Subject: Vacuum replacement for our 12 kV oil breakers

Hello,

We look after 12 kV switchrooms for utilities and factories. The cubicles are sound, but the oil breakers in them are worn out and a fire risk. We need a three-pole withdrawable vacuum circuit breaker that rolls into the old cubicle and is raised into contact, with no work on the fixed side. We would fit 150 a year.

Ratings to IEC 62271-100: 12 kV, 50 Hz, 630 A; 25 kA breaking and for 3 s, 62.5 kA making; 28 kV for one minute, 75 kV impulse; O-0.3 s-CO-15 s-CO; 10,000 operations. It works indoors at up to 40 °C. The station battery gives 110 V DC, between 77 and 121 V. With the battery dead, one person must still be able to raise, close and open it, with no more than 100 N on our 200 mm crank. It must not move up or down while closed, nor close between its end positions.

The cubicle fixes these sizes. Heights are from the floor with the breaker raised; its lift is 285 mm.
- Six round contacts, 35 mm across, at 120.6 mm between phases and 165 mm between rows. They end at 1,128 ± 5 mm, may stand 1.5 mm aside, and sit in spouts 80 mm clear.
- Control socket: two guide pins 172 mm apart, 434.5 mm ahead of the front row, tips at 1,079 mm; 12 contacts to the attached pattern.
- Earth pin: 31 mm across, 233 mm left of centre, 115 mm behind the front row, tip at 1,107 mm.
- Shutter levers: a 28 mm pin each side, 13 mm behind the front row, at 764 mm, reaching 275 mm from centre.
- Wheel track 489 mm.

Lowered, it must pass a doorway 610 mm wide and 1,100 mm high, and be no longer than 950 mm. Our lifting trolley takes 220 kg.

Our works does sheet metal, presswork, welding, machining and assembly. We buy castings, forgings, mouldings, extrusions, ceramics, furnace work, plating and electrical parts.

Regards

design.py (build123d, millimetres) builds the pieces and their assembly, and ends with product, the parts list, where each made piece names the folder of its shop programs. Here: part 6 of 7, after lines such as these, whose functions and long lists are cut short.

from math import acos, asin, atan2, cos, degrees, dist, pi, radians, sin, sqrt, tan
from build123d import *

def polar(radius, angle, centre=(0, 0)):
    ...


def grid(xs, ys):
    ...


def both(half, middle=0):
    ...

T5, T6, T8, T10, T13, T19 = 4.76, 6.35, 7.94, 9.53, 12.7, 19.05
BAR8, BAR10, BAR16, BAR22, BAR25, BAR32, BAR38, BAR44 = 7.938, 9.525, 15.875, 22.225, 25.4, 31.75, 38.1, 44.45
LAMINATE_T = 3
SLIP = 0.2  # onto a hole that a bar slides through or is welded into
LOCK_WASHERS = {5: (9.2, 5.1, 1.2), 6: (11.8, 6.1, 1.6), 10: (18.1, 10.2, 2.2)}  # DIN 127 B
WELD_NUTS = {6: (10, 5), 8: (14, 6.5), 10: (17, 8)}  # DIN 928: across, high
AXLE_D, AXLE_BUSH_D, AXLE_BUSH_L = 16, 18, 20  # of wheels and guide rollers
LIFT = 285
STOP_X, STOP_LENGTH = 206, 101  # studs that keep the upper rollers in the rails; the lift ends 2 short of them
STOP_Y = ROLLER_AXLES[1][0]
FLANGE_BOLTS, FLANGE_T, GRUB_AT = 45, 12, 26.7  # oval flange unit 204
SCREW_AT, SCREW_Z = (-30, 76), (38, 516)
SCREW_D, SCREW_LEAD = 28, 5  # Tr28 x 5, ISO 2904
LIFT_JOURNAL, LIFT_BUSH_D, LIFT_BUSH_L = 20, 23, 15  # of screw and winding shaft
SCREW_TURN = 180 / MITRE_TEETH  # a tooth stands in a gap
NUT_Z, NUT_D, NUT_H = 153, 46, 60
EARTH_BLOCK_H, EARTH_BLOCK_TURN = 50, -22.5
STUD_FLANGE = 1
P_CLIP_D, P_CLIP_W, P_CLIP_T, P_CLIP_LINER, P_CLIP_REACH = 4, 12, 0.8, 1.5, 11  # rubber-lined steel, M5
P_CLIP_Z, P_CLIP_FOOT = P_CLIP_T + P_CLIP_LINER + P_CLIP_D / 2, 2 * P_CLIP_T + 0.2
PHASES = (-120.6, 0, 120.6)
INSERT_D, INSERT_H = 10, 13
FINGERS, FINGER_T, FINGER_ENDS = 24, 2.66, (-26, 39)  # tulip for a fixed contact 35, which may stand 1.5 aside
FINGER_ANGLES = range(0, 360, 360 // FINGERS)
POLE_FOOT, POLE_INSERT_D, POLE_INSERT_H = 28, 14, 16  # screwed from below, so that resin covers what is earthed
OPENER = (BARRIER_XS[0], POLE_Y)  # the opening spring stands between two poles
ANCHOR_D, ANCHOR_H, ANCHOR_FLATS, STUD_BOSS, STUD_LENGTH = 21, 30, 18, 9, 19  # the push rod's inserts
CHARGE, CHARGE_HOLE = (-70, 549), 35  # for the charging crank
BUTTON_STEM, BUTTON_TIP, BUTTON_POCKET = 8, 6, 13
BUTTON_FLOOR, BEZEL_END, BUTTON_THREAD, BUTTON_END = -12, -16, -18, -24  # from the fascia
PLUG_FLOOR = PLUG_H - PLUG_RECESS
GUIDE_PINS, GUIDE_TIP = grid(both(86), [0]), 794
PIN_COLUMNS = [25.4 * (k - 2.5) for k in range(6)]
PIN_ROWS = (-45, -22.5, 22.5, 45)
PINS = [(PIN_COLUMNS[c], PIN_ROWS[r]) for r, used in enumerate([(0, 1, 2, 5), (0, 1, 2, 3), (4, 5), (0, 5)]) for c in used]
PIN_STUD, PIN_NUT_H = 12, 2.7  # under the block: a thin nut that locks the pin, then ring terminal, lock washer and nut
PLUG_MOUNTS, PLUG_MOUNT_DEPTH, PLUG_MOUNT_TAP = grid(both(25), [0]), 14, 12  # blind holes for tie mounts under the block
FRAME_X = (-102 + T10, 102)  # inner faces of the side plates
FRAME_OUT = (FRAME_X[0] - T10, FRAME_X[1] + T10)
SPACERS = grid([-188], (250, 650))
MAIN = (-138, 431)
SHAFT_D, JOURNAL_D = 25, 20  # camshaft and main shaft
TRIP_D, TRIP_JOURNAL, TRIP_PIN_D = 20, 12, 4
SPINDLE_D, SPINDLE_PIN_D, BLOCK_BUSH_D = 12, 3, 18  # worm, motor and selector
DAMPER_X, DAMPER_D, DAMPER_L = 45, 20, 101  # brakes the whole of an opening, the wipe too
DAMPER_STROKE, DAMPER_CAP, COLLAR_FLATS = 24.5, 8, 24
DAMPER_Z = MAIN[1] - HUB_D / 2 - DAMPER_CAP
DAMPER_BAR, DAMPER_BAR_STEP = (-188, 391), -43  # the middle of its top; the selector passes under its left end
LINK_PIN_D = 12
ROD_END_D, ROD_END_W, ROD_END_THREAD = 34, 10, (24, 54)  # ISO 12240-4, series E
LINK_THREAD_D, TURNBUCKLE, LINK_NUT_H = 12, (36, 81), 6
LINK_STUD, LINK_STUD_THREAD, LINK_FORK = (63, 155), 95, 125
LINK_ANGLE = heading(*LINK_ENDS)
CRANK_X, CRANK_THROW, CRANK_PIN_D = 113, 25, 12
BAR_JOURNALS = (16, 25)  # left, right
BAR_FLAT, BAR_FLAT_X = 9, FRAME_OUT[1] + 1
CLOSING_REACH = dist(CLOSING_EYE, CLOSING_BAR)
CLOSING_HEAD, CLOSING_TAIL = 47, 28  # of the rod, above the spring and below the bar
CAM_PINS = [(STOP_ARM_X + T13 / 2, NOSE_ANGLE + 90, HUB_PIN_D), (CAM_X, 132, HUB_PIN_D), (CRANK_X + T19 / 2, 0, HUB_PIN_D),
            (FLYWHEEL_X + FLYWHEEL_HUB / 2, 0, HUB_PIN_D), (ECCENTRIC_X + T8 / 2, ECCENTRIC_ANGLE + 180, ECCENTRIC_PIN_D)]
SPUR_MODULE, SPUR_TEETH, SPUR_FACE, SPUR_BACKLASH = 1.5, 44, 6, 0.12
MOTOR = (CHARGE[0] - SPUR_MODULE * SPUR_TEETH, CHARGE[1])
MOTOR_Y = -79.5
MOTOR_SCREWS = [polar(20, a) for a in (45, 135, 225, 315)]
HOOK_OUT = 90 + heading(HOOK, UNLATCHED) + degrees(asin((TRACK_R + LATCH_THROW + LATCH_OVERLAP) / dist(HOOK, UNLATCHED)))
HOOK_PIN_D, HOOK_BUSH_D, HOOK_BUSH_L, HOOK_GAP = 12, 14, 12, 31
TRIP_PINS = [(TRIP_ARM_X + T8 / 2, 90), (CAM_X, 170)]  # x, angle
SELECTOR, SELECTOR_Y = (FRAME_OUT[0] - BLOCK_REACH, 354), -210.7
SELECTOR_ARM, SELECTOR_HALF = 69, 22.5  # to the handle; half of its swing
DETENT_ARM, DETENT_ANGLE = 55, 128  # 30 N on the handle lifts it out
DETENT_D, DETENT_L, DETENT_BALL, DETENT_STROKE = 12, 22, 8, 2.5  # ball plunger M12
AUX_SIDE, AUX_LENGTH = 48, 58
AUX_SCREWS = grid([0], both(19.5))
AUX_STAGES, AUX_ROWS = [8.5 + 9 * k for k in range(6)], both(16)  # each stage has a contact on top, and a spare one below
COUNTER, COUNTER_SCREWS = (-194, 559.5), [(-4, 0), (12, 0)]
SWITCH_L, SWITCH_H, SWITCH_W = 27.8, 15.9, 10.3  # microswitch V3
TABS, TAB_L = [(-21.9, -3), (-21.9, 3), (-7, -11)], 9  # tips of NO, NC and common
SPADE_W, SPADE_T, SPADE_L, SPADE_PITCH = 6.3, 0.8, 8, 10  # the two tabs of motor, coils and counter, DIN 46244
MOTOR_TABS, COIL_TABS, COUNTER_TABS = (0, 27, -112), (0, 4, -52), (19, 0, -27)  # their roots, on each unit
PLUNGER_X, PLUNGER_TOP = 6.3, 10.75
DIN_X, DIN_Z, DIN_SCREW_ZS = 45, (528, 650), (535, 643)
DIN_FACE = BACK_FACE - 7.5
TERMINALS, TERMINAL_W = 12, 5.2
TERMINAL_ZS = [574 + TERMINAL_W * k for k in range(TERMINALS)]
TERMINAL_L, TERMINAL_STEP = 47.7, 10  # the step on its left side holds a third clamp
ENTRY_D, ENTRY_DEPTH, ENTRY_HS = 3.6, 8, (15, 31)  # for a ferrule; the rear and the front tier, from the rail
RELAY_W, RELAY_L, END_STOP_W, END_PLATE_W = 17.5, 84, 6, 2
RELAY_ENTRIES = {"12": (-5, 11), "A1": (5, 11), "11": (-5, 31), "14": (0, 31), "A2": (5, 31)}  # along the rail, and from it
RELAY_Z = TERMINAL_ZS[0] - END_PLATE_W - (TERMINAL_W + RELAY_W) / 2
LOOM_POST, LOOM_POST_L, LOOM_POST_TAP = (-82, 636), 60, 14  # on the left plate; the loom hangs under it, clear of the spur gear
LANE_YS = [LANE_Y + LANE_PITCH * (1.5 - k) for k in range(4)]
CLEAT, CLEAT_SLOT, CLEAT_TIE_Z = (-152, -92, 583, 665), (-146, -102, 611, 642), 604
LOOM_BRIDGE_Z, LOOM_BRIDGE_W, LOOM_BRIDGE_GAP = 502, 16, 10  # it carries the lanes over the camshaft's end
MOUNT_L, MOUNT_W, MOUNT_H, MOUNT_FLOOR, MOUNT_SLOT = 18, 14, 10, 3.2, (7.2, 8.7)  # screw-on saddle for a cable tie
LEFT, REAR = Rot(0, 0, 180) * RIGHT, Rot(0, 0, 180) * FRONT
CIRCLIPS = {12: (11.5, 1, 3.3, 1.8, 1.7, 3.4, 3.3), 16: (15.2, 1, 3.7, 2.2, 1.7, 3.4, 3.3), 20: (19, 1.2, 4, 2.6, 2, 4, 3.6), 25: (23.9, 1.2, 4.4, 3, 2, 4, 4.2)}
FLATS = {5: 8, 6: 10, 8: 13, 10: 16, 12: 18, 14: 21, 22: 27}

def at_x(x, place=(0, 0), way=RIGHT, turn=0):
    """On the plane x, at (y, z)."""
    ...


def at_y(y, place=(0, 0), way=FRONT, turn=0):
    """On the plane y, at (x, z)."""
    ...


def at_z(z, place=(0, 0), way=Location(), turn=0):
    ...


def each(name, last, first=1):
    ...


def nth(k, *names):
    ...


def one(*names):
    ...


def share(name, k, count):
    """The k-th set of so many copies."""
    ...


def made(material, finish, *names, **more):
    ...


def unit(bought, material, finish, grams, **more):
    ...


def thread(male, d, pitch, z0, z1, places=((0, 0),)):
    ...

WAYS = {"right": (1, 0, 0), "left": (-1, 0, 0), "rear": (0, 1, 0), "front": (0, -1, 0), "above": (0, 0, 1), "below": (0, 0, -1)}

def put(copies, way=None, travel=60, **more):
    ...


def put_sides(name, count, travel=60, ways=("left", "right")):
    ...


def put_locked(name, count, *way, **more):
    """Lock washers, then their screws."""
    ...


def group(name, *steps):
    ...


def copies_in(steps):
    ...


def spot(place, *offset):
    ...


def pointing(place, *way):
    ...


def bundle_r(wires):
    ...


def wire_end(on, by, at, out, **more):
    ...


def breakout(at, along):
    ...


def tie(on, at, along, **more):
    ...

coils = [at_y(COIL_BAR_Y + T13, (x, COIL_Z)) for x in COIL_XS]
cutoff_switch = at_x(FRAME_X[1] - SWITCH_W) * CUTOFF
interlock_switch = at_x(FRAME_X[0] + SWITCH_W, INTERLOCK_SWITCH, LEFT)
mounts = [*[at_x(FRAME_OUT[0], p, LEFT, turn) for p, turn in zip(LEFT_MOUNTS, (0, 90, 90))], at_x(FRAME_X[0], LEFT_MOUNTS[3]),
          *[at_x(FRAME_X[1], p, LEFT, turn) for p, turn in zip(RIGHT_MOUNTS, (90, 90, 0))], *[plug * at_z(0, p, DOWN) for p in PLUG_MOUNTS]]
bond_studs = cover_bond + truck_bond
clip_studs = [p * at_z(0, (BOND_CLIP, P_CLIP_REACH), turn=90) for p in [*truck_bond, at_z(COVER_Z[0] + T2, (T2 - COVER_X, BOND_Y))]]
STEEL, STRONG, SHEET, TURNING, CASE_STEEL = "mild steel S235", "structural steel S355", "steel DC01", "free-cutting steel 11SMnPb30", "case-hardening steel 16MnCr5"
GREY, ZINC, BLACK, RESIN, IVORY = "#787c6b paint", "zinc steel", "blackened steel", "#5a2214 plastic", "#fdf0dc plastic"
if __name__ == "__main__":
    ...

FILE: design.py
    SOLENOID, MOTOR_NAME = "release solenoid 110 V DC 200 W, short-time rated, spring return, stroke 13, 80 N, tabs 6.3", "planetary gear motor 52 mm, 110 V DC 150 W, 400 rpm, 2.5 N m, suppressed, tabs 6.3"
    FLANGE_UNIT, THRUST = "two-bolt flange ball bearing, bore 20, with grub screws", "axial ball bearing 20 x 35 x 10, 15 kN"
    DAMPER, AUXILIARY = "adjustable hydraulic damper with return spring and hardened cap, M20 x 1.5, stroke 25, 60 J, to 5 m/s", "rotary auxiliary switch 6 NO + 6 NC, 10 A 250 V, clamps for 2.5 mm2"
    BALL_PLUNGER, CLUTCH = "ball plunger M12 x 22, slot, steel, 30 to 55 N", "sprag clutch bearing CSK25, 25 x 52 x 15, 85 N m"
    MICROSWITCH = "snap-action changeover microswitch with blow-out magnet, plunger, 5 A 125 V DC, tabs 4.8"
    P_CLIP = "P-clip 4 mm, band 12 wide, rubber-lined steel, M5"
    WORM_THRUST = "axial needle roller bearing with washers, 12 x 26 x 6, 9 kN"
    bush = lambda size, grams: unit(f"wrapped plain bush {size}, PTFE lined", "steel, bronze and PTFE", "bronze", grams)
    clip = lambda d: unit(f"shaft circlip DIN 471 {d} x {CIRCLIPS[d][1]}, groove {CIRCLIPS[d][0]} x {CIRCLIPS[d][1] + 0.1:.1f}", "spring steel", BLACK, round(d * d / 320, 1))
    roll_pin = lambda size, grams: unit(f"slotted spring pin ISO 8752 {size}, heavy duty", "spring steel", BLACK, grams)

    pieces = {
        **made(STEEL, GREY, "Front cross member", "Rear cross member", "Left skirt", "Right skirt", "Side rail", "Left upright", "Right upright", "Guide rail", "Handle",
               "Screw boss", "Winding boss", "Foot bar", "Tank front", "Left tank side", "Right tank side", "Tank rail", "Deck ledge", "Cheek", "Nut beam",
               "Roller axle", "Bolt guide", "Bolt web", "Back plate", "Top rail", "Tray post", "Tray lug", "Earth lug", "Hatch", "Plug shelf"),
        **made(SHEET, GREY, "Rear cover", "Access cover", "Tray", "Cover", "Cover floor", "Plinth"),
        **made(SHEET, "#b8261c paint", "Pointer"),
        **made(STEEL, ZINC, "Backing plate", "Shutter plate", "Shutter pin", "Jack bracket", "Left mechanism plate", "Right mechanism plate", "Coil bar",
               "Bearing block", "Selector block", "Motor bracket", "Eccentric", "Contact flag", "Spring flag", "Trip arm", "Selector handle", "Selector shaft", "Tappet pin",
               "Bolt fork", "Position ramp", "Hook spring guide"),
        **made(STEEL, ZINC, "Detent arm", threads=thread(False, DETENT_D, 1.75, 0, T13, [(DETENT_ARM, 0)])),
        **made(STRONG, ZINC, "Jack shaft", "Main shaft", "Pole lever", "Jack arm", "Drive link", "Cam lever", "Roller lever", "Latch lever", "Interlock lever",
               "Link arm", "Damper arm", "Spring crank", "Stop arm", "Latch cheek", "Close slide", "Selector plate", "Close block"),
        **made(STRONG, ZINC, "Link stud", threads=thread(True, LINK_THREAD_D, 1.75, LINK_STUD[0], LINK_STUD_THREAD)),
        **made(STEEL, ZINC, "Tie bar", threads=thread(False, 8, 1.25, *both(T13 / 2), grid(both(STOP_X), [STOP_Y - T5]))),
        **made(STEEL, ZINC, "Deck", threads=thread(False, 12, 1.75, -T13, 0, [OPENER])),
        **made(STRONG, ZINC, "Damper bar", threads=[{"male": False, "d": DAMPER_D, "pitch": 1.5, "from": [0, -BAR32, DAMPER_X], "to": [0, 0, DAMPER_X]}]),
        **made("steel C45", ZINC, "Stop collar", threads=thread(False, DAMPER_D, 1.5, 0, DAMPER_Z + DAMPER_CAP - DAMPER_BAR[1])),
        **made("steel C45", ZINC, "Opening spring guide", threads=thread(True, 12, 1.75, 3, 12)),
        # Its nut can follow the bar up the rod and cage the spring at any charge
        **made("steel C45", ZINC, "Closing rod", threads=thread(True, 12, 1.75, -CLOSING_REACH - CLOSING_TAIL, 2 * CRANK_THROW - CLOSING_REACH - BAR_FLAT)),
        **made(TURNING, ZINC, "Wheel pin", "Flywheel", "Frame spacer", "Interlock rod", "Interlock guide", "Hook spacer", "Drive spring post"),
        **made("steel C45", ZINC, "Wheel", "Guide roller", "Lift stop", "Winding shaft", "Locking bolt", "Closing spring bar", "Rod spindle"),
        **made("steel C45", ZINC, "Rod stud", threads=thread(True, 12, 1.75, 3, STUD_LENGTH)),
        **made("steel C45", BLACK, "Spur gear", "Lift screw"),
        **made("bronze CuSn12", "bronze", "Lift nut", "Worm wheel"),
        **made(CASE_STEEL, BLACK, "Worm shaft", "Camshaft", "Trip shaft", "Closing cam", "Trip hook", "Closing pawl", "Drive pawl", "Crank pin", "Nose pin"),
        **made("alloy steel 42CrMo4", BLACK, "Spring seat", "Wipe washer", "Link pin", "Hook pin", "Lever pin", "Roller pin"),
        **made("spring steel", BLACK, "Closing spring", "Opening spring", "Latch spring", "Hook spring", "Drive pawl spring", "Button spring"),
        **made("aluminium 6061-T6", "aluminium", "Closing spring cup", "Trip lever"),
        **made("aluminium 6061-T6", "aluminium", "Earth block", threads=thread(False, 16, 2, 0, EARTH_BLOCK_H)),
        **made("brass C360", "nickel", "Earth pin", threads=thread(True, 16, 2, -30, -4)),
        **made("brass C360", "nickel", "Plug guide pin", threads=thread(True, 8, 1.25, -20, -2.5)),
        **made("brass C360", "nickel", "Plug contact pin", threads=thread(True, 5, 0.8, -PLUG_FLOOR - PIN_STUD, -2)),
        **made("phenolic laminate", "#b87338 plastic", "Plug block",
               threads=thread(False, 5, 0.8, 0, PLUG_FLOOR, grid(PIN_COLUMNS, PIN_ROWS)) + thread(False, 5, 0.8, 0, PLUG_MOUNT_TAP, PLUG_MOUNTS)
               + thread(False, 8, 1.25, 0, PLUG_FLOOR, GUIDE_PINS)),
        **made("stainless steel 304", "stainless steel", "Lid", "Tulip cage", "Padlock ear"),
        **made("stainless steel 304L", "stainless steel", "End cap", "Bellows shield"),
        **made("stainless steel 316L", "stainless steel", "Bellows"),
        **made("cork", "cork", "Lid gasket"),
        **made("rubber NBR", "black rubber", "Hatch gasket"),
        **made("GPO-3 laminate", "#a8322a plastic", "Side liner", "Rear liner", "Lid liner", "Phase barrier", "Barrier comb", "Loom cleat", "Loom bridge"),
        **made("pultruded GRP", "#a8322a plastic", "Liner angle"),
        **made("cast epoxy", RESIN, "Bushing", "Pole support", "Deck bush", "Push rod"),
        **made("copper ETP", "copper", "Bushing conductor", "Riser"),
        **made("copper ETP", "tin", "Earth pad"),
        **made("copper ETP", "silver", "Tulip contact", "Stem clamp", "Stem clamp cap"),
        **made("copper OFHC", "copper", "Fixed stem", "Vapour shield"),
        **made("copper OFHC", "copper", "Moving stem", threads=thread(False, 12, 1.75, 0, 20)),
        **made("copper-chromium contact", "copper", "Contact", "Fixed contact"),
        **made("ceramic Al2O3", "white ceramic", "Ceramic"),
        **made("PEEK", "#b9a98a plastic", "Stem guide"),
        **made("foam", IVORY, "Fascia tape"),
        **made("acrylic", "clear", "Window pane"),
        **made("phenolic laminate", "black plastic", "Crank cup"),
        **made("PET", IVORY, "Fascia", "Position label", "Winding label", "Rating plate"),
        **made("PET", "#efc088 plastic", "Pin label"),
        **made("PET", "black plastic", "Flag label"),
        **made("PET", "#bdb8a8 plastic", "Instruction plate"),
        **made("PET", "#e3be22 plastic", "Warning plate"),
        **made("acetal (POM)", "black plastic", "Button bezel", threads=thread(True, 22, 1.5, BEZEL_END, -2)),
        **made("acetal (POM)", "black plastic", "Button pusher", threads=thread(False, BUTTON_TIP, 1, BUTTON_END, BEZEL_END)),
        **made("acetal (POM)", "#f0403a plastic", "Close button", folder="button", threads=thread(True, BUTTON_TIP, 1, BUTTON_END, BUTTON_THREAD)),
        **made("acetal (POM)", "#45ad62 plastic", "Open button", folder="button", threads=thread(True, BUTTON_TIP, 1, BUTTON_END, BUTTON_THREAD)),
        **{name: {"bought": size, "finish": ZINC} for size, names in {
            "ISO7380 M5x8": ["Terminal rail screw"], "ISO7380 M5x12": ["Motor screw", "Motor bracket screw", "Cleat screw", "Tie mount screw"], "ISO7380 M5x16": ["Selector block screw"],
            "ISO7380 M6x10": ["Access cover screw"], "ISO7380 M6x12": ["Rear cover screw", "Ramp screw", "Liner screw"],
            "ISO7380 M6x16": ["Lid screw", "Bushing screw", "Cover screw", "Shelf screw"], "ISO7380 M6x20": ["Lid front screw"], "ISO4762 M6x12": ["Spring guide screw"],
            "ISO7380 M8x16": ["Tulip screw"], "ISO7380 M8x20": ["Tie bar screw"], "ISO7380 M10x65": ["Earth block screw"], "ISO7380 M10x75": ["Earth lug screw"],
            "ISO4762 M3x16": ["Cutoff switch screw", "Interlock switch screw"], "ISO4762 M4x16": ["Auxiliary switch screw", "Counter screw"],
            "ISO4762 M5x20": ["Block screw", "Loom bridge screw"], "ISO4762 M6x16": ["Mechanism screw"],
            "ISO4762 M6x20": ["Frame screw", "Coil bar screw", "Lift nut screw", "Loom post screw"], "ISO4762 M8x25": ["Pole screw"],
            "ISO4762 M8x30": ["Deck screw", "Bracket screw"], "ISO4762 M8x45": ["Stem clamp screw"], "ISO4762 M10x20": ["Shutter screw"],
            "ISO4017 M6x20": ["Hatch screw"], "ISO4017 M6x35": ["Tray screw"], "ISO4017 M10x30": ["Flange bolt"], "ISO4017 M10x35": ["Riser bolt"], "ISO4017 M12x35": ["Joint bolt"],
            "ISO4026 M6x6": ["Grub screw"], "ISO10642 M8x40": ["Plug screw"], f"ROD M8x{STOP_LENGTH}": ["Stop stud"],
            "ISO4032 M5": ["Lug nut", "Bond nut", "Clip nut"], "ISO4032 M8": ["Plug nut"], "ISO4032 M10": ["Flange nut"], "ISO4035 M12": ["Link lock nut"],
            "ISO7040 M8": ["Stop lock nut"], "ISO7040 M12": ["Wipe nut", "Closing rod nut"],
            "ISO7089 M6": ["Hatch washer"], "ISO7089 M10": ["Shutter washer"], "ISO7089 M12": ["Selector washer"],
            "ISO2338 6x30": ["Locking bolt pin"], "RIVET 3x3.1": ["Pointer rivet"]}.items() for name in names},
        "Wheel bush": bush("16 x 18 x 20", 8), "Roller bush": bush("16 x 18 x 20", 8), "Foot bush": bush("16 x 18 x 15", 6),
        "Lift bush": bush("20 x 23 x 15", 11), "Jack bush": bush("25 x 28 x 12", 11), "Main shaft bush": bush("20 x 23 x 10", 7.5), "Hook bush": bush("12 x 14 x 12", 3.7),
        "Block bush": unit("flanged sintered bronze bush 12 x 18 x 12", "sintered bronze", "bronze", 15),
        "Rear block bush": unit("sintered bronze bush 12 x 18 x 12", "sintered bronze", "bronze", 11),
        "Worm thrust bearing": unit(WORM_THRUST, "bearing steel 100Cr6", "ground steel", 6),
        "Worm thrust bearing shaft washer": unit(WORM_THRUST, "bearing steel 100Cr6", "ground steel", 9.5),
        **{name: unit("needle roller bearing 20 x 26 x 10", "bearing steel 100Cr6", "bright steel", 12) for name in ("Shaft bearing", "Pawl bearing")},
        **{name: unit("needle roller bearing 12 x 16 x 10", "bearing steel 100Cr6", "bright steel", 5) for name in ("Trip shaft bearing", "Crank bearing")},
        "One way clutch": unit(CLUTCH, "bearing steel 100Cr6", "bright steel", 85),
        "One way clutch inner ring": unit(CLUTCH, "bearing steel 100Cr6", "bright steel", 55),
        "Track roller": unit("yoke track roller, full needle bearing NATV8, 8 x 24 x 15", "bearing steel 100Cr6", "bright steel", 42),
        "Nose roller": unit("yoke track roller, needle bearing RSTO6, 10 x 19 x 9.8", "bearing steel 100Cr6", "bright steel", 14),
        "Drive pawl pin": unit("hardened dowel pin ISO 8734, 10 m6 x 22", "hardened steel", "ground steel", 13.4),
        "Throw out pin": unit("hardened dowel pin ISO 8734, 6 m6 x 22", "hardened steel", "ground steel", 4.8),
        "Pawl shim": unit("shim washer DIN 988, 20 x 28 x 1", "steel", "bright steel", 2.4),
        "Hook buffer": unit("push-in stem bumper, head 11 x 6, stem 4, low-rebound polyurethane 80 Shore A", "rubber PU", "black rubber", 0.8),
        "Thrust bearing housing washer": unit(THRUST, "bearing steel 100Cr6", "ground steel", 24),
        "Thrust bearing shaft washer": unit(THRUST, "bearing steel 100Cr6", "ground steel", 15),
        "Flange bearing housing": unit(FLANGE_UNIT, "cast iron", "#a3211a paint", 388),
        "Flange bearing inner ring": unit(FLANGE_UNIT, "bearing steel 100Cr6", "bright steel", 72,
                                          threads=[{"male": False, "d": 6, "pitch": 1, "from": [10, 0, GRUB_AT], "to": [14.1, 0, GRUB_AT]}]),
        "Mitre gear": unit("mitre bevel gear, module 2, 20 teeth, bore 16, hardened", "steel C45", BLACK, 100),
        "Rod end": unit("rod end ISO 12240-4 E, bore 12, male M12 left-hand, steel on PTFE, 24 kN", "steel", ZINC, 80, threads=thread(True, LINK_THREAD_D, 1.75, *ROD_END_THREAD)),
        "Turnbuckle": unit("hexagon turnbuckle M12 x 45, right- and left-hand thread", "steel", ZINC, 62, threads=thread(False, LINK_THREAD_D, 1.75, 0, TURNBUCKLE[1] - TURNBUCKLE[0])),
        "Rod end lock nut": unit("thin hexagon nut M12 left-hand, DIN 439", "steel", ZINC, 9, threads=thread(False, LINK_THREAD_D, 1.75, 0, LINK_NUT_H)),
        "Wheel circlip": clip(AXLE_D), "Spring bar circlip": clip(BAR_JOURNALS[0]), "Lift screw circlip": clip(LIFT_JOURNAL), "Pawl circlip": clip(TRIP_D),
        "Flag circlip": clip(SHAFT_D), "Link circlip": clip(LINK_PIN_D), "Crank circlip": clip(CRANK_PIN_D), "Selector circlip": clip(SPINDLE_D), "Hook circlip": clip(HOOK_PIN_D),
        "Mitre gear pin": roll_pin("5 x 30", 3), "Spur gear pin": roll_pin("3 x 20", 0.7), "Fork pin": roll_pin("3 x 20", 0.7),
        "Camshaft pin": roll_pin("6 x 40", 5.6), "Lift stop pin": roll_pin("6 x 40", 5.6), "Eccentric pin": roll_pin("5 x 36", 3.5), "Trip shaft pin": roll_pin("4 x 28", 1.8),
        "Flag stop pin": roll_pin("4 x 16", 1), "Block dowel": roll_pin("4 x 16", 1), "Detent pin": roll_pin("3 x 20", 0.7), "Deck dowel": roll_pin("5 x 20", 2),
        "Latch spring pin": roll_pin("4 x 8", 0.5), "Hook spring pin": roll_pin("4 x 12", 0.8), "Close slide pin": roll_pin("4 x 16", 1), "Damper bar dowel": roll_pin("5 x 20", 2),
        **{f"{name} lock washer": unit("spring lock washer M{0}, DIN 127 B, {2} x {1} x {3}".format(d, *LOCK_WASHERS[d]), "spring steel", ZINC, grams)
           for d, grams, names in [(5, 0.4, ["Motor", "Motor bracket", "Terminal rail", "Cleat", "Loom bridge", "Tie mount", "Lug", "Bond", "Clip", "Block"]),
                                   (6, 0.9, ["Loom post", "Frame", "Coil bar", "Spring guide", "Mechanism", "Shelf", "Cover", "Rear cover", "Access cover"]), (10, 3, ["Shutter"])] for name in names},
        **{f"{name} nut": unit("square weld nut M6, DIN 928", STEEL, GREY, 2.7, threads=thread(False, 6, 1, 0, WELD_NUTS[6][1]))
           for name in ("Ramp", "Rear cover", "Lid", "Cover")},
        "Hatch nut": unit("square weld nut M6, DIN 928, A2", "stainless steel 304", "stainless steel", 2.7, threads=thread(False, 6, 1, 0, WELD_NUTS[6][1])),
        "Deck nut": unit("square weld nut M8, DIN 928", STEEL, GREY, 7.2, threads=thread(False, 8, 1.25, 0, WELD_NUTS[8][1])),
        "Earth block nut": unit("square weld nut M10, DIN 928, A2", "stainless steel 304", "stainless steel", 13, threads=thread(False, 10, 1.5, 0, WELD_NUTS[10][1])),
        "Comb screw": unit("insulating socket cap screw M6 x 35, glass-filled polyamide", "PA6-GF30", IVORY, 1.8, threads=thread(True, 6, 1, -35, 0)),
        "Comb washer": {"bought": "NYLON M6", "finish": IVORY},
        "Interrupter disc spring": unit("disc spring DIN 2093 B 50, pressed from 3.4 to 2.4 high", "spring steel", BLACK, 22.9),
        "Stem clamp washer": unit("conical washer DIN 6796 M8, pressed flat", "spring steel", ZINC, 3),
        "Joint washer": unit("conical washer DIN 6796 M12, pressed flat", "spring steel", ZINC, 12),
        **{name: unit("conical washer DIN 6796 M10, pressed flat", "spring steel", ZINC, 6) for name in ("Riser washer", "Earth lug washer")},
        "Joint cap": unit("push-on insulating boot for the end of a bar 40 wide, bolt M12, 12 kV", "silicone", "#b53222 plastic", 13),
        "Pole boot": unit("push-on insulating boot for a terminal 50 across with a bar 40 wide, bolt M12, 12 kV", "silicone", "#b53222 plastic", 15),
        "Riser cap": unit("push-on insulating cap for busbar bolts M10, 12 kV", "silicone", "#b53222 plastic", 5),
        "Bezel nut": unit("panel nut M22 x 1.5", "PA6", "black plastic", 2, threads=thread(False, 22, 1.5, 0, 5)),
        "Bushing insert": unit("knurled moulded-in insert M6 x 13", "brass", "brass", 5.5, threads=thread(False, 6, 1, 0, INSERT_H)),
        "Pole insert": unit("knurled moulded-in insert M8 x 16", "brass", "brass", 14, threads=thread(False, 8, 1.25, 0, POLE_INSERT_H)),
        "Terminal insert": unit("knurled moulded-in insert M10 x 20", "brass", "brass", 21, threads=thread(False, 10, 1.5, 0, 20)),
        "Bushing sleeve": unit("anti-tracking heat-shrink sleeve 100/40, adhesive lined, 75 long", "polyolefin", "#b53222 plastic", 38),
        "Getter": unit("getter ring 50 x 40 x 0.5, zirconium alloy on stainless strip", "stainless steel 304L", "stainless steel", 2.5),
        "Grease nipple": unit("cone-head lubricating nipple M6 x 1, DIN 71412", "zinc steel", ZINC, 3.1, threads=thread(True, 6, 1, -5.5, 0)),
        "Garter spring": unit("garter spring, ring 41.5 free and 50 fitted, coil 4.5, wire 1.1, 75 N", "stainless spring steel 301", "stainless steel", 9.5),
        "Throat garter spring": unit("garter spring, ring 41.5 free, 46.5 at rest and 50 on the contact, coil 4.5, wire 1.1, 75 N", "stainless spring steel 301", "stainless steel", 9.5),
        "Flexible connector": unit("laminated copper connector, 40 foils 0.2 x 34, welded and silvered palms, sleeved, 630 A", "copper ETP", "copper", 370),
        "Top link": unit("laminated copper connector, 40 foils 0.2 x 38, welded and silvered palms, sleeved, 630 A", "copper ETP", "copper", 255),
        "Contact spring": unit("flat-wire compression spring ISO 10243, red, 32 x 76 free, 172 N/mm", "spring steel", "red", 151),
        "Charging motor case": unit(MOTOR_NAME, "steel", "black paint", 1250, threads=thread(False, 5, 0.8, -10, 0, MOTOR_SCREWS)),
        "Charging motor shaft": unit(MOTOR_NAME, "steel", "bright steel", 30),
        "Release solenoid case": unit(SOLENOID, "steel", ZINC, 240, threads=thread(True, 16, 1.5, 0, 12)),
        "Release solenoid plunger": unit(SOLENOID, "steel", "bright steel", 46),
        "Detent body": unit(BALL_PLUNGER, "mild steel", BLACK, 14.8, threads=thread(True, DETENT_D, 1.75, -DETENT_L, 0)),
        "Detent ball": unit(BALL_PLUNGER, "hardened steel", "hardened steel", 2.1),
        "Damper body": unit(DAMPER, "steel", BLACK, 175, threads=thread(True, DAMPER_D, 1.5, 8 - DAMPER_L, 0)),
        "Damper rod": unit(DAMPER, "hardened steel", "chrome", 16),
        "Auxiliary switch": unit(AUXILIARY, "PBT-GF30 V0", "dark grey plastic", 220, threads=thread(False, 4, 0.7, 0, 9, AUX_SCREWS)),
        "Auxiliary switch spindle": unit(AUXILIARY, "steel", ZINC, 9),
        "Counter": unit("electromechanical impulse counter, 5 digits, 110 V DC 2 W, tabs 6.3", "PC V0", "black plastic", 70, threads=thread(False, 4, 0.7, -9, 0, COUNTER_SCREWS)),
        **{f"{name} switch": unit(MICROSWITCH, "pbt", "black plastic", 6.1) for name in ("Cutoff", "Interlock")},
        **{f"{name} switch plunger": unit(MICROSWITCH, "pbt", "red plastic", 0.1) for name in ("Cutoff", "Interlock")},
        "Coding pin": unit("grooved pin ISO 8745, 3 x 40", "stainless steel 303", "stainless steel", 2.2),
        "Pin nut": unit("thin hexagon nut M5, DIN 439, brass, nickel plated", "brass", "nickel", 0.8, threads=thread(False, 5, 0.8, 0, PIN_NUT_H)),
        **{name: unit("weld stud M5 x 12, ISO 13918 PT, steel 4.8, copper plated", STEEL, "copper plated steel", 1.6, threads=thread(True, 5, 0.8, 2, 12))
           for name in ("Bond stud", "Clip stud")},
        "P clip": unit(P_CLIP, "zinc steel", ZINC, 3.9),
        "P clip liner": unit(P_CLIP, "rubber", "black rubber", 0.5, flexible=True),
        "Tie mount": unit("screw-on saddle mount for cable ties to 4.8 wide, 18 x 14 x 10, hole 5.3", "PA66 V0", "black plastic", 1.7),
        "Loom post": unit("hexagon standoff M6 x 60, female-female, 10 across flats, brass", "brass", "brass", 38.9,
                          threads=thread(False, 6, 1, 0, LOOM_POST_TAP) + thread(False, 6, 1, LOOM_POST_L - LOOM_POST_TAP, LOOM_POST_L)),
        "Loom bridge spacer": unit("aluminium round spacer M5 x 10, plain, outside 10", "aluminium", "plain aluminium", 1.5),
        "End plate": unit("end plate for three-conductor DIN terminals 2.5 mm2", "PA6-GF30 V0", "light grey plastic", 3),
        "Terminal rail": unit("DIN rail 35 x 7.5, 122 long", "steel", ZINC, 42),
        "Terminal": unit("three-conductor feed-through DIN terminal, 2.5 mm2 24 A 800 V", "PA6-GF30 V0", "light grey plastic", 10.5),
        "End stop": unit("end stop for DIN rail 35", "PA6-GF30 V0", "dark grey plastic", 6),
        "Anti pump relay": unit("modular relay 110 V DC 1 W, 2 changeover contacts 8 A, clamps for 2 x 2.5 mm2", "PA6-GF30 V0", "light grey plastic", 70),
    }

    THREE, FOUR = (1, 2, 3), (1, 2, 3, 4)
    INWARD = ("right", "left")
    charge_axis, motor_axis, selector_axis = ((x, 0, z) for x, z in (CHARGE, MOTOR, SELECTOR))
    plate_bearings = ("Main shaft bush", "Trip shaft bearing")
    on_stud = lambda k: nth(k, "Bond lock washer", "Bond nut")
    on_clip_stud = lambda k: [nth(k, "P clip", "P clip liner"), *nth(k, "Clip lock washer", "Clip nut")]
    put_mounts = lambda first, last, *way: [put(each(f"Tie mount{part}", last, first), *way) for part in ("", " lock washer", " screw")]
    on_rail = ["End stop-1", "Anti pump relay-1", "End plate-1", *each("Terminal", TERMINALS), "End stop-2"]
    # Every screw and nut that has no lock washer, conical washer or nylon insert goes in with medium thread lock
    truck_order = [
        put("Front cross member-1"), put("Screw boss-1", "above"), put("Winding boss-1", "below", 120), put("Foot bar-1", "below"),
        *put_sides("Side rail", 2), put("Rear cross member-1", "above", 150), put("Left skirt-1", "left"),
        group("right skirt", put("Right skirt-1"), put(each("Ramp nut", 2), "left")), put("@right skirt", "right"),
        put(one("Left upright", "Right upright"), "above"), put(each("Guide rail", 2), "rear", 150), put(each("Handle", 2), "front"),
        put(["Bond stud-4", "Clip stud-2"], "left"),
        put("Lift bush-1", "above"), put("Lift bush-2", "front"), put("Foot bush-1", "below"),
        *[step for k in FOUR for step in (group(f"wheel {k}", put(f"Wheel-{k}"), put(f"Wheel bush-{k}", "right")), put(f"@wheel {k}", "below", 120))],
        *put_sides("Wheel pin", 4), *put_sides("Wheel circlip", 4, 30, INWARD),
        put(one("Flange bearing housing", "Flange bearing inner ring"), "front"), put(each("Flange bolt", 2), "front"), put(each("Flange nut", 2), path=[[0, 20, 0], [0, 0, -90]]),
        put("Mitre gear-1", path=[[0, 10, 0], [80, 0, 0], [0, 0, -100]]), put("Winding shaft-1", "front", 130), put("Grub screw-1", path=[[10, 0, 0], [0, -90, 0]]),
        put("Mitre gear pin-1", path=[[60, 0, 0], [0, 0, -90]]),
        put("Mitre gear-2", path=[[0, 15, 0], [80, 0, 0], [0, 0, -70]]), put(one("Thrust bearing housing washer", "Thrust bearing shaft washer"), "above"),
        put("Lift screw circlip-1", path=[[80, 0, 0], [0, 0, -110]]), put("Lift screw-1", "above", 130),
        put("Mitre gear pin-2", path=[[*polar(60, SCREW_TURN), 0], [0, 0, -60]]),
        put([*each("Position label", 2), "Winding label-1"], "front"), put("Position ramp-1", "above"), put(each("Ramp screw", 2), "above"),
    ]
    carriage_order = [
        put("Lift nut-1", "above", 360, lead=SCREW_LEAD, at=[*SCREW_AT, NUT_Z]), put("Grease nipple-1", "front"),
        put("Lift stop-1", "above"), put("Lift stop pin-1", (*polar(1, SCREW_TURN), 0)),
        group("carriage", put("Tank front-1"), put("Lid nut-8", "rear"),
              *[step for k, way in ((1, "left"), (2, "right")) for step in (
                  group(f"{way} tank side", put(f"{way.title()} tank side-1"), put(share("Lid nut", k, 3) + share("Rear cover nut", k, 3), INWARD[k - 1])),
                  put(f"@{way} tank side", way))],
              group("upper rail", put("Tank rail-1"), put("Lid nut-7", "below")), put("@upper rail", "rear"), put("Tank rail-2", "rear"),
              *[put(nth(k, "Deck ledge") + share("Tray lug", k, 2), path=[[x, 0, 0], [0, 0, 520]]) for k, x in ((1, 60), (2, -60))],
              put(each("Deck nut", 4), "below", 130),
              put(each("Cheek", 2), "front"), put("Nut beam-1", "front", 200), put(each("Roller axle", 2), "left", 400), put("Bolt web-1", "left", 400), put("Bolt guide-1", "left", 130),
              put("Back plate-1", "front"), put(["Top rail-1", *each("Cover nut", 4)], "front"),
              put("Earth lug-1", path=[[40, 0, 0], [0, 0, 40]]), put(["Bond stud-3", "Clip stud-1"], "right", 90), put("Bond stud-1", "front"),
              *[put(name, "right", 90) for name in on_stud(3) + on_clip_stud(1)],
              *put_sides("Roller bush", 4), *put_sides("Guide roller", 4), put("Locking bolt-1", "left", 130), put("Locking bolt pin-1", path=[[0, -35, 0], [0, 0, 350]]),
              *[step for k, x in ((1, 40), (2, -40)) for step in (
                  group(f"liner {k}", put(f"Backing plate-{k}"), put(f"Side liner-{k}", INWARD[k - 1])), put(f"@liner {k}", path=[[x, 0, -10], [0, 420, 0]]))],
              *put_sides("Liner screw", 4)),
        put("@carriage", "above", 830), put(each("Lift nut screw", 4), "above", 520),
    ]
    top_order = [*[put(name, path=[[-25, 0, 0], [0, 0, 250]]) for name in on_stud(4) + on_clip_stud(2)],
                 put("Tie bar-1", "above"), put(each("Tie bar screw", 4), "front"), put(each("Stop stud", 2), "above", 110), put(each("Stop lock nut", 2), "above")]
    pole_order = [
        *[step for k in THREE for step in (
            group(f"interrupter {k}", put(f"Moving stem-{k}"), put(f"Contact-{k}", "above"), put(f"Bellows shield-{k}", "below", 90), put(f"Bellows-{k}", "below", 90),
                  put(f"End cap-{k}", "below"), put(f"Ceramic-{k}", "above", 80), put(f"Vapour shield-{k}", "above"), put(f"Ceramic-{k + 3}", "above"),
                  group(f"fixed end {k}", put(f"End cap-{k + 3}"), put(f"Fixed stem-{k}", "above"), put(f"Getter-{k}", "below"), put(f"Fixed contact-{k}", "below")),
                  put(f"@fixed end {k}", "above"), put(f"Stem guide-{k}", "below")),
            group(f"push rod {k}", put(nth(k, "Rod stud", "Rod spindle")), put(f"Push rod-{k}", "left")),
            group(f"bottle {k}", put(f"@interrupter {k}"), put(f"@push rod {k}", "below")),
            group(f"connector {k}", put(f"Stem clamp-{k}"), put(f"Flexible connector-{k}", "rear")),
            group(f"pole {k}", put([f"Terminal insert-{k}", *share("Pole insert", k, 4)]), put(f"Pole support-{k}", "left", 120), put(f"@bottle {k}", "below", 300),
                  *[put(f"{name}-{k}", "above", 90) for name in ("Interrupter disc spring", "Top link", "Joint washer", "Joint bolt", "Pole boot")],
                  put(f"@connector {k}", "rear", 130), put(f"Stem clamp cap-{k}", "front"), *[put(share(f"Stem clamp {name}", k, 2), "front", 90) for name in ("washer", "screw")],
                  *[put(f"{name}-{k}", "below", 160) for name in ("Deck bush", "Contact spring", "Spring seat")]))],
        group("jack shaft", put("Jack shaft-1"), put([*each("Pole lever", 8), *each("Jack arm", 2)], "left", 330),
              *[put(each("Lever pin", 8)[k::2], path=[[x, 0, 0], [0, 60, 0]]) for k, x in ((0, 10), (1, -10))],
              *put_sides("Jack bush", 2), *put_sides("Jack bracket", 2)),

        group("pole unit", put("Deck-1"), *[put(name, "below", 130) for name in ("Opening spring-1", "Spring seat-4", "Opening spring guide-1")],
              put("@jack shaft", "front", 200), put(each("Deck dowel", 2) + each("Bracket screw", 4), "above"),
              *[put(f"@pole {k}", "above", 150) for k in THREE], *[put(each("Pole screw", 12)[row::2], path=[[0, 0, -27], [0, y, 0]]) for row, y in enumerate(both(70))],
              *[put(each(name, 3), "below") for name in ("Wipe washer", "Wipe nut")],
              put("Barrier comb-1", "front"), put("Barrier comb-2", "rear"), put(each("Comb washer", 4), "above", 360), put(each("Comb screw", 4), "above", 360),
              *[put(each(name, 3), "rear", 80) for name in ("Riser", "Riser washer", "Riser bolt")]),
        put("@pole unit", "above", 520), put(each("Deck dowel", 4, 3) + each("Deck screw", 4), "above", 400), put(each("Phase barrier", 2), "above", 380),
        *[put(f"Liner angle-{k}", path=[[x, -12, 0], [0, 0, 60]]) for k, x in ((1, 21), (2, -21))],
        *[group(f"bushing {k}", put([f"Bushing conductor-{k}", *share("Bushing insert", k, 4)]), put(f"Bushing-{k}", "left", 120),
                group(f"tulip {k}", put(f"Tulip cage-{k}"), *[put(finger, (*polar(1, angle), 0), 15) for finger, angle in zip(share("Tulip contact", k, FINGERS), FINGER_ANGLES)],
                      *[put(name, "below", 20) for name in share("Garter spring", k, 2)[::-1]], *[put(name, "above", 30) for name in share("Throat garter spring", k, 2)]),
                put(f"@tulip {k}", "above", 80), put(f"Tulip screw-{k}", "above", 100)) for k in range(1, 7)],
        group("lid", put("Lid-1"), put(["Earth block nut-1", *each("Hatch nut", 12)], "below"),
              *[put(f"@bushing {k}", "below", 230) for k in range(1, 7)], put(each("Bushing screw", 24), "above", 240), put(each("Bushing sleeve", 6), "above", 230),
              put("Lid liner-1", "below", 80)),
        put("Lid gasket-1", "above"), put("@lid", "above", 120), put([*each("Lid screw", 7), "Lid front screw-1"], "above"),
        # The front row's joints are made through the access opening, the rear row's through the rear one
        *[put(f"Joint {name}-{2 * k + first + row}", path=[[0, 0, -40], *way]) for name, first in (("washer", 4), ("bolt", 4), ("cap", 1)) for k, x in enumerate(PHASES)
          for row, way in enumerate(([[-x / 3, -200, 0], [0, 0, 180]], [[39, 0, 0], [0, 150, 0]]))],
        put(each("Riser cap", 3), "rear", 100),
        *[put(name, "above", 230) for name in one("Earth pad", "Earth block", "Earth lug washer")], put(one("Earth block screw", "Earth lug screw"), "above", 230), put("Earth pin-1", "above"),
    ]
    mechanism_order = [
        group("main shaft", put("Main shaft-1"), put(one("Interlock lever", "Cam lever", "Roller lever", "Latch lever") + each("Damper arm", 2), "left", 170),
              put("Contact flag-1", "right"), put(each("Link arm", 2), "right"),
              put(["Track roller-1", "Track roller-3"], "above"), put("Track roller-2", "below"), put(each("Roller pin", 2), "left", 130), put("Roller pin-3", "right", 90),
              put("Flag circlip-1", "right"), put("Spring flag-1", "right"), put(each("Flag label", 2), "front")),
        group("worm wheel", put("Worm wheel-1"), put(one("Drive pawl pin", "Drive spring post"), "left"), put("Drive pawl-1", "left"), put("Drive pawl spring-1", "left")),
        group("stop arm", put("Stop arm-1"), put("Nose roller-1", "left"), put("Nose pin-1", "left")),
        group("camshaft", put("Camshaft-1"), put("@worm wheel", "right", 230), put("@stop arm", "right", 210), put("Closing cam-1", "right", 180), put("Flywheel-1", "right", 150),
              put("Eccentric-1", "right"),
              *[put(name, (0, *polar(1, CAM_PINS[k][1])), 80) for name, k in (("Camshaft pin-1", 0), ("Camshaft pin-2", 1), ("Camshaft pin-4", 3), ("Eccentric pin-1", 4))]),
        group("closing pawl", put("Closing pawl-1"), put(one("Pawl bearing", "Close slide pin"), "left")),
        group("trip shaft", put("Trip shaft-1"),
              *[put(name, "left", 110) for name in ("Trip lever-1", "Pawl circlip-2", "@closing pawl", "Close slide-1", "Pawl shim-1", "Pawl circlip-1", "Trip arm-1")],
              *[put(f"Trip shaft pin-{k}", (0, *polar(1, angle)), 100) for k, (_, angle) in enumerate(TRIP_PINS, 1)], put(each("Latch spring pin", 2), "above")),
        group("trip hook", put("Trip hook-1"), put("Hook bush-1", "left"), put("Hook spring pin-1", (0, *polar(1, 90 + HOOK_OUT / 2))),
              put("Hook buffer-1", (0, *polar(1, HOOK_OUT - 90)), 20)),
        group("selector", put("Selector plate-1"), put(one("Selector shaft", "Tappet pin", "Close block"), "rear"), put("Selector handle-1", "front"),
              put("Selector washer-1", "rear", 240)),
        group("worm", put("Worm shaft-1"), put("Block bush-1", "front"), put("Bearing block-1", "front", 90),
              put(one("Worm thrust bearing", "Worm thrust bearing shaft washer"), "rear"), put("Rear block bush-1", "rear"), put("Bearing block-2", "rear")),
        group("coil bar", put("Coil bar-1"), *[put(nth(k, "Release solenoid case", "Release solenoid plunger"), "rear") for k in (1, 2)],
              put("Hook spring guide-1", "right"), *put_locked("Spring guide", 2, "right"), put([*each("Latch spring", 2), "Hook spring-1"], "below", 110)),
        group("damper bar", put("Damper bar-1"), put(each("Latch cheek", 2), "above"), put(one("Damper body", "Damper rod"), "above", 150), put("Stop collar-1", "above", 90)),
        group("mechanism", put("@main shaft"), put("@damper bar", "below", 130),
              put("@trip hook", path=[[0, 0, 20], [0, -80, 20]]), put(each("Hook spacer", 2), "front"), put("Hook pin-1", "left", 140), put("Hook circlip-1", "above", 110),
              put("@camshaft", path=[[0, 30, 30], [0, 0, 80]]), put("@trip shaft", path=[[0, 0, 40], [0, -80, 40]]),
              # Clutch and bearings are pressed into the bare plates, which lie flat on the press's table
              group("left plate", put("Left mechanism plate-1"), put(one("One way clutch", "One way clutch inner ring"), "right"), put(one(*plate_bearings), "right"),
                    put([*each("Interlock guide", 2), "Throw out pin-1"], "right"),
                    put("Selector block-1", "left"), put(each("Selector block screw", 2), "right"), put("Block bush-2", "front"),
                    put(one("Interlock switch", "Interlock switch plunger"), "right"), put(each("Interlock switch screw", 2), "right"),
                    put(one("Auxiliary switch", "Auxiliary switch spindle"), "left"), put(each("Auxiliary switch screw", 2), "right"),
                    *put_mounts(1, 3, "left"), *put_mounts(4, 4, "right"),
                    put("@selector", "front", 240), put("Selector washer-2", "rear", 220), put("Selector circlip-1", "left"), put("Detent arm-1", "rear", 90),
                    put("Detent pin-1", (polar(1, DETENT_ANGLE + 90)[0], 0, polar(1, DETENT_ANGLE + 90)[1]), 80), put("Interlock rod-1", "above", 320)),
              # A sleeve on the clutch's inner ring presses it home, with the camshaft's free end on the anvil
              put("@left plate", "left", 90), put("@worm", path=[[0, 0, 1], [0, 0, 130]]), put(each("Block dowel", 2), "left"), *put_locked("Block", 8, "left"),
              put("Spur gear-1", "rear", 90), put("Spur gear pin-1", "above", 140), put("Loom cleat-1", "left"), *put_locked("Cleat", 2, "left"),
              put(each("Loom bridge spacer", 2), "left"), put("Loom bridge-1", "left"), *put_locked("Loom bridge", 2, "left"),
              put("Loom post-1", "right"), *put_locked("Loom post", 1, "left"),
              put("@coil bar", "above", 200), *put_locked("Coil bar", 2, "left", 90), put(each("Frame spacer", 2), "right", 260),
              group("right plate", put("Right mechanism plate-1"), put(["Shaft bearing-1", *nth(2, *plate_bearings)], "left"),
                    put(one("Counter", "Flag stop pin"), "left"), put(each("Counter screw", 2), "right"),
                    put(one("Cutoff switch", "Cutoff switch plunger"), "left"), put(each("Cutoff switch screw", 2), "left"), *put_mounts(5, 7, "left")),
              put("@right plate", "right", 120), *put_sides("Damper bar dowel", 2, 100), *put_sides("Frame lock washer", 8, 90), *put_sides("Frame screw", 8, 90),
              put("Spring crank-1", "right"), put("Camshaft pin-3", "front", 120), put("Crank pin-1", "right"),
              group("closing spring", put("Closing rod-1"), put("Crank bearing-1", "right"),
                    *[put(name, "below", 280) for name in ("Closing spring cup-1", "Closing spring-1", "Closing spring cup-2", "Closing spring bar-1", "Closing rod nut-1")]),
              put("@closing spring", "right", 280), put("Crank circlip-1", "right"), put("Spring bar circlip-1", "left"),
              put("Motor bracket-1", "left"), *put_locked("Motor bracket", 2, "left", 80), put(one("Charging motor case", "Charging motor shaft"), path=[[0, -25, 0], [-80, 0, 0]]),
              *put_locked("Motor", 4, "rear"), put("Spur gear-2", "rear"), put("Spur gear pin-2", (sin(pi / SPUR_TEETH), 0, cos(pi / SPUR_TEETH)), 140)),
        put("Terminal rail-1", "front"), *put_locked("Terminal rail", 2, "front"),
        *[put(name, "front") for name in on_rail],
        group("drive link", put("Drive link-1"),
              *[put(name, (0, *polar(-1, LINK_ANGLE))) for name in one("Link stud", "Link lock nut", "Turnbuckle")],
              group("rod end", put("Rod end-1"), put("Rod end lock nut-1", (0, *polar(1, LINK_ANGLE)))), put("@rod end", (0, *polar(-1, LINK_ANGLE)))),
        put("@drive link", (0, *polar(-1, LINK_ANGLE)), 620),
        put("Bolt fork-1", path=[[0, -25, 0], [0, 0, 370]]),
        put("@mechanism", "front", 100), *put_locked("Mechanism", 8, path=[[0, 25, 0], [0, 0, 400]]),
        put("Link pin-1", path=[[-30, 0, 0], [0, 0, -200]]), put("Link circlip-1", path=[[5, 0, 0], [0, 0, -200]]),
        put("Link pin-2", path=[[-35, 0, 0], [0, 10, 0], [0, 0, -110]]), put("Link circlip-2", path=[[4, 0, 0], [0, 60, 0], [0, 0, -110]]),
        put("Fork pin-1", path=[[polar(30, SELECTOR_HALF)[0], 0, polar(30, SELECTOR_HALF)[1]], [0, -25, 0], [0, 0, 350]]), put(one("Detent body", "Detent ball"), "front", 170),
    ]
    cover_order = [
        group("plug", put("Plug shelf-1"), put("Plinth-1", "above"), put("Plug block-1", "above"), put(each("Plug screw", 4), "above"), put(each("Plug nut", 4), "below", 70),
              put("Pin label-1", "above"), put(["Coding pin-1", *each("Plug guide pin", 2), *each("Plug contact pin", len(PINS))], "above"),
              *put_mounts(8, 9, "below", 70), *[put(each(name, len(PINS)), "below", 70) for name in ("Pin nut", "Lug lock washer", "Lug nut")], put("Rating plate-1", "front")),
        put("@plug", "above"), *put_locked("Shelf", 2, "above"), *[put(name, "front") for name in on_stud(1)],
        group("cover", put("Cover-1"), put("Cover floor-1", "below"), put("Bond stud-2", "right"), put("Clip stud-3", "above"),
              put(each("Padlock ear", 2), "front"), put("Pointer-1", "rear", 80), put(each("Pointer rivet", 4), "left"),
              put([*each("Window pane", 2), "Crank cup-1"], "rear", 230), put("Fascia tape-1", "front"), put("Fascia-1", "front"),
              put([*each("Button bezel", 2), *one("Instruction plate", "Warning plate")], "front"), put(each("Bezel nut", 2), "rear", 230),
              put(each("Button spring", 2), "front"), put(one("Close button", "Open button"), "front"), put(each("Button pusher", 2), "rear", 230),
              *[put(name, "right") for name in on_stud(2)], *[put(name, "above") for name in on_clip_stud(3)]),
        put("@cover", "front", 280), *put_sides("Cover lock washer", 4), *put_sides("Cover screw", 4),
        group("tray", put("Tray-1"), put(each("Tray post", 4), "above")), put("@tray", path=[[0, 0, -20], [0, 400, 0]]), put(each("Tray screw", 4), "below"),
        group("rear cover", put("Rear cover-1"), put("Rear liner-1", "front"), put(each("Liner angle", 4, 3), "front")), put("@rear cover", "rear"), *put_locked("Rear cover", 6, "rear"),
        put("Access cover-1", path=[[0, -10, 0], [0, 0, 220]]), *put_locked("Access cover", 4, path=[[0, -20, 0], [0, 0, 200]]),
        put("Hatch gasket-1", "above"), put("Hatch-1", "above"), put(each("Hatch washer", 12), "above"), put(each("Hatch screw", 12), "above"),
        *[step for k, way in ((1, "left"), (2, "right")) for step in (
            group(f"{way} shutter drive", put(f"Shutter plate-{k}"), put(f"Shutter pin-{k}", way)), put(f"@{way} shutter drive", way))],
        *put_sides("Shutter washer", 8), *put_sides("Shutter lock washer", 8), *put_sides("Shutter screw", 8),
    ]

    moving = {
        **{f"wheel {k}": nth(k, "Wheel", "Wheel bush") for k in FOUR},
        **{f"guide roller {k}": nth(k, "Guide roller", "Roller bush") for k in FOUR},
        "winding shaft": one("Winding shaft", "Mitre gear", "Mitre gear pin", "Flange bearing inner ring", "Grub screw"),
        "lift screw": one("Lift screw", "Lift stop", "Lift stop pin", "Lift screw circlip", "Thrust bearing shaft washer") + nth(2, "Mitre gear", "Mitre gear pin"),
        "selector": one("Selector plate", "Selector handle", "Selector shaft", "Tappet pin", "Close block", "Selector circlip", "Bolt fork", "Fork pin",
                        "Detent arm", "Detent pin", "Detent body"),
        "detent": one("Detent ball"),
        "locking bolt": one("Locking bolt", "Locking bolt pin"),
        "interlock rod": one("Interlock rod"),
        "motor": ["Charging motor shaft-1", *nth(2, "Spur gear", "Spur gear pin")],
        "worm": one("Worm shaft", "Worm thrust bearing shaft washer", "Spur gear", "Spur gear pin"),
        "worm wheel": one("Worm wheel", "Drive pawl pin", "Drive spring post", "Drive pawl spring"),
        "drive pawl": one("Drive pawl"),
        "camshaft": one("Camshaft", "One way clutch inner ring", "Stop arm", "Nose pin", "Closing cam", "Flywheel", "Eccentric", "Eccentric pin", "Spring crank", "Crank pin",
                        "Crank circlip") + each("Camshaft pin", 4),
        "nose roller": one("Nose roller"),
        "closing bar": ["Closing spring bar-1", "Spring bar circlip-1", "Closing spring cup-2"],
        "closing rod": one("Closing rod", "Crank bearing", "Closing spring cup", "Closing rod nut"),
        "main shaft": one("Main shaft", "Cam lever", "Roller lever", "Latch lever", "Interlock lever", "Contact flag", "Flag label", "Flag circlip",
                          "Auxiliary switch spindle", "Link pin", "Link circlip")
        + each("Link arm", 2) + each("Damper arm", 2) + each("Roller pin", 3) + each("Track roller", 3),  # the rollers turn on their pins
        "drive link": one("Drive link", "Link stud", "Link lock nut", "Turnbuckle", "Rod end lock nut", "Rod end"),
        "jack shaft": ["Jack shaft-1", *each("Pole lever", 8), *each("Lever pin", 8), *each("Jack arm", 2), *nth(2, "Link pin", "Link circlip")],
        **{f"spring seat {k}": nth(k, "Spring seat") for k in FOUR},
        **{f"contact {k}": nth(k, "Contact", "Moving stem", "Bellows shield", "Rod stud", "Push rod", "Rod spindle", "Wipe washer", "Wipe nut", "Stem clamp", "Stem clamp cap",
                               "Flexible connector") + share("Stem clamp washer", k, 2) + share("Stem clamp screw", k, 2) for k in THREE},
        "damper": one("Damper rod"),
        "spring flag": ["Spring flag-1", "Flag label-2"],
        "cutoff switch": one("Cutoff switch plunger"),
        "interlock switch": one("Interlock switch plunger"),
        "trip shaft": [*one("Trip shaft", "Trip arm", "Trip lever", "Pawl shim"), "Latch spring pin-2", *each("Trip shaft pin", 2), *each("Pawl circlip", 2)],
        "trip hook": one("Trip hook", "Hook bush", "Hook spring pin", "Hook buffer"),
        "closing pawl": one("Closing pawl", "Pawl bearing", "Close slide pin", "Latch spring pin"),
        "close slide": one("Close slide"),
        "closing coil": ["Release solenoid plunger-1"],
        "trip coil": ["Release solenoid plunger-2"],
        "close button": ["Close button-1", "Button pusher-1"],
        "open button": ["Open button-1", "Button pusher-2"],
    }
    carriage = [c for c in copies_in(carriage_order + pole_order + mechanism_order + cover_order) if not any(c in body for body in moving.values())]
    wind_turns = 360 * LIFT / SCREW_LEAD
    locked, dwelling = {"selector": 2 * SELECTOR_HALF}, 320
    plunger = Pos(PLUNGER_X, SWITCH_H / 2, SWITCH_W / 2)
    ends = lambda place, z0, length: [tuple((place * at_z(z)).position) for z in (z0, z0 + length)]
    spring = lambda copy, a, b, points: {"copy": copy, "from": [a, points[0]], "to": [b, points[1]]}

    # Wiring. Every wire has a marker sleeve with its net at both ends; ferrules, receptacles and rings are insulated and crimped
    CONTROL_WIRE, EARTH_LEAD = "1.5 mm2 grey", "4 mm2 flex green-yellow"
    NETS = [("MOTOR+", 1.4), ("NEGATIVE", 1.8), ("CLOSE", 1.8), ("CHARGED", 1), ("TRIP+", 1.8), ("TRIP-", 1.8), ("COUNT+", 0.02), ("COUNT-", 0.02),
            ("OPEN A", 1), ("OPEN B", 1), ("CLOSED A", 1), ("CLOSED B", 1)]  # with their amps, on pins and terminals 1 to 12
    AUX_CONTACTS = [(11, 12), (23, 24), (33, 34), (43, 44), (51, 52), (63, 64)]  # rear and front clamp of each stage: 1-2 is NC, 3-4 is NO
    rear_tier, front_tier = (DIN_FACE - h for h in ENTRY_HS)
    inner_x, right_x = both(TERMINAL_L / 2, DIN_X)
    outer_x = inner_x - TERMINAL_STEP
    terminals = dict(enumerate(TERMINAL_ZS, 1))
    relay_entries = {name: (DIN_X - RELAY_L / 2, DIN_FACE - h, RELAY_Z + v) for name, (v, h) in RELAY_ENTRIES.items()}

    def on_terminal(k, x, y, **more):
        return wire_end(f"Terminal-{k}", "ferrule", (x, y, terminals[k]), "right" if x > DIN_X else "left", **more)

    def on_relay(name, **more):
        return wire_end("Anti pump relay-1", "ferrule", relay_entries[name], "left", **more)

    def on_spades(copy, by, root, way, out=None, **more):
        return wire_end(copy, by, tuple(Vector(root) + SPADE_L * Vector(WAYS[way])), out or way, row=WAYS["right"], pitch=SPADE_PITCH, **more)

    def on_tab(copy, place, k):
        return wire_end(copy, "spade 4.8", spot(place, *TABS[k], SWITCH_W / 2), pointing(place, -1, 0, 0), row=WAYS["right"])

    def on_bond(k, out, **more):
        return wire_end(f"Bond stud-{k}", "ring M5", spot(bond_studs[k - 1], 0, 0, STUD_FLANGE), out, row=pointing(bond_studs[k - 1], 0, 0, 1), **more)

    def on_mount(k, radius, **more):
        return tie(f"Tie mount-{k}", spot(mounts[k - 1], 0, 0, MOUNT_H + radius), pointing(mounts[k - 1], 1, 0, 0), **more)

    def in_clip(k):
        place, liner_copy = clip_studs[k - 1], f"P clip liner-{k}"
        return {"by": liner_copy, "after": liner_copy, **breakout(spot(place, -P_CLIP_REACH, 0, STUD_FLANGE + P_CLIP_Z), pointing(place, 0, 1, 0))}

    # The mechanism is wired on the bench, before its motor goes on; the loom's tails go into the terminals once it is on the back plate
    landed = {"after": "Mechanism screw-1"}
    trunk_y, trunk_z = LOOM_POST[0], LOOM_POST[1] - FLATS[6] / 2 - bundle_r(15)
    cleat_x, gap_x = FRAME_OUT[0] - LAMINATE_T - bundle_r(3), FRAME_OUT[0] - SLIP - bundle_r(3)
    bridge_x, outside_x, inside_x = cleat_x - LOOM_BRIDGE_GAP, FRAME_OUT[0] - MOUNT_H - bundle_r(2), FRAME_X[1] - MOUNT_H - bundle_r(5)
    behind_spacer = (SPACERS[1][0] + BAR16 / 2 + bundle_r(5), SPACERS[1][1])
    bend, fork, spread = ((-60 - d, trunk_y - d, trunk_z) for d in (0, 10, 18))
    lanes = dict(enumerate(LANE_YS, 1))
    aux_tails = {1: {23: 44, 33: 46}, 2: {43: 50, 51: 56, 63: 65}, 3: {44: 56, 52: 61, 64: 70}, 4: {12: 47, 24: 47, 34: 49}}  # by lane: clamp and free length
    drop = lambda x, y, z: [(x, y, trunk_z), (x, y, z)]
    mechanism_loom = {
        "name": "Mechanism loom", "after": "Spring bar circlip-1",
        "ends": {
            **{f"X{k}": on_terminal(k, outer_x, rear_tier, **landed) for k in terminals}, "X4 front": on_terminal(4, inner_x, front_tier, **landed),
            **{f"relay {name}": on_relay(name, **landed) for name in ("12", "14", "A1")},
            **{name: on_spades(f"Release solenoid case-{k}", "flag 6.3", spot(coils[k - 1], *COIL_TABS), "rear", exit=WAYS["above"]) for k, name in ((1, "closing coil"), (2, "trip coil"))},
            "motor": on_spades("Charging motor case-1", "spade 6.3", spot(at_y(MOTOR_Y, MOTOR, REAR), *MOTOR_TABS), "above", after="Motor screw-1"),
            "counter": on_spades("Counter-1", "spade 6.3", spot(at_x(FRAME_X[1], COUNTER), *COUNTER_TABS), "rear"),
            **{f"cutoff {name}": on_tab("Cutoff switch-1", cutoff_switch, k) for k, name in enumerate(("NO", "NC", "COM"))},
            **{f"interlock {name}": on_tab("Interlock switch-1", interlock_switch, k) for k, name in ((0, "NO"), (2, "COM"))},
            **{f"aux {clamp}": wire_end("Auxiliary switch-1", "ferrule", (FRAME_OUT[0] - stage, MAIN[0] - row, MAIN[1] + AUX_SIDE / 2), "above")
               for stage, contact in zip(AUX_STAGES, AUX_CONTACTS) for row, clamp in zip(AUX_ROWS, contact)}},
        "holds": {
            "post": tie("Loom post-1", (-44, trunk_y, trunk_z), "left"), "fork": breakout(fork, (-1, -1, 0)),
            **{f"cleat {k}": tie("Loom cleat-1", (cleat_x, y, CLEAT_TIE_Z), "below") for k, y in lanes.items()},
            **{f"bridge {k}": tie("Loom bridge-1", (bridge_x, y, LOOM_BRIDGE_Z), "below") for k, y in lanes.items()},
            **{f"spacer {k}": tie("Frame spacer-2", (x, *behind_spacer), "right") for k, x in enumerate(both(45), 1)},
            **{name: on_mount(k, bundle_r(wires)) for name, k, wires in (("motor tie", 1, 2), ("left 1", 2, 2), ("left 2", 3, 2), ("right 1", 6, 5), ("right 2", 7, 3))},
            "window": breakout((-91, -120, 332), (1, -2, -2))},
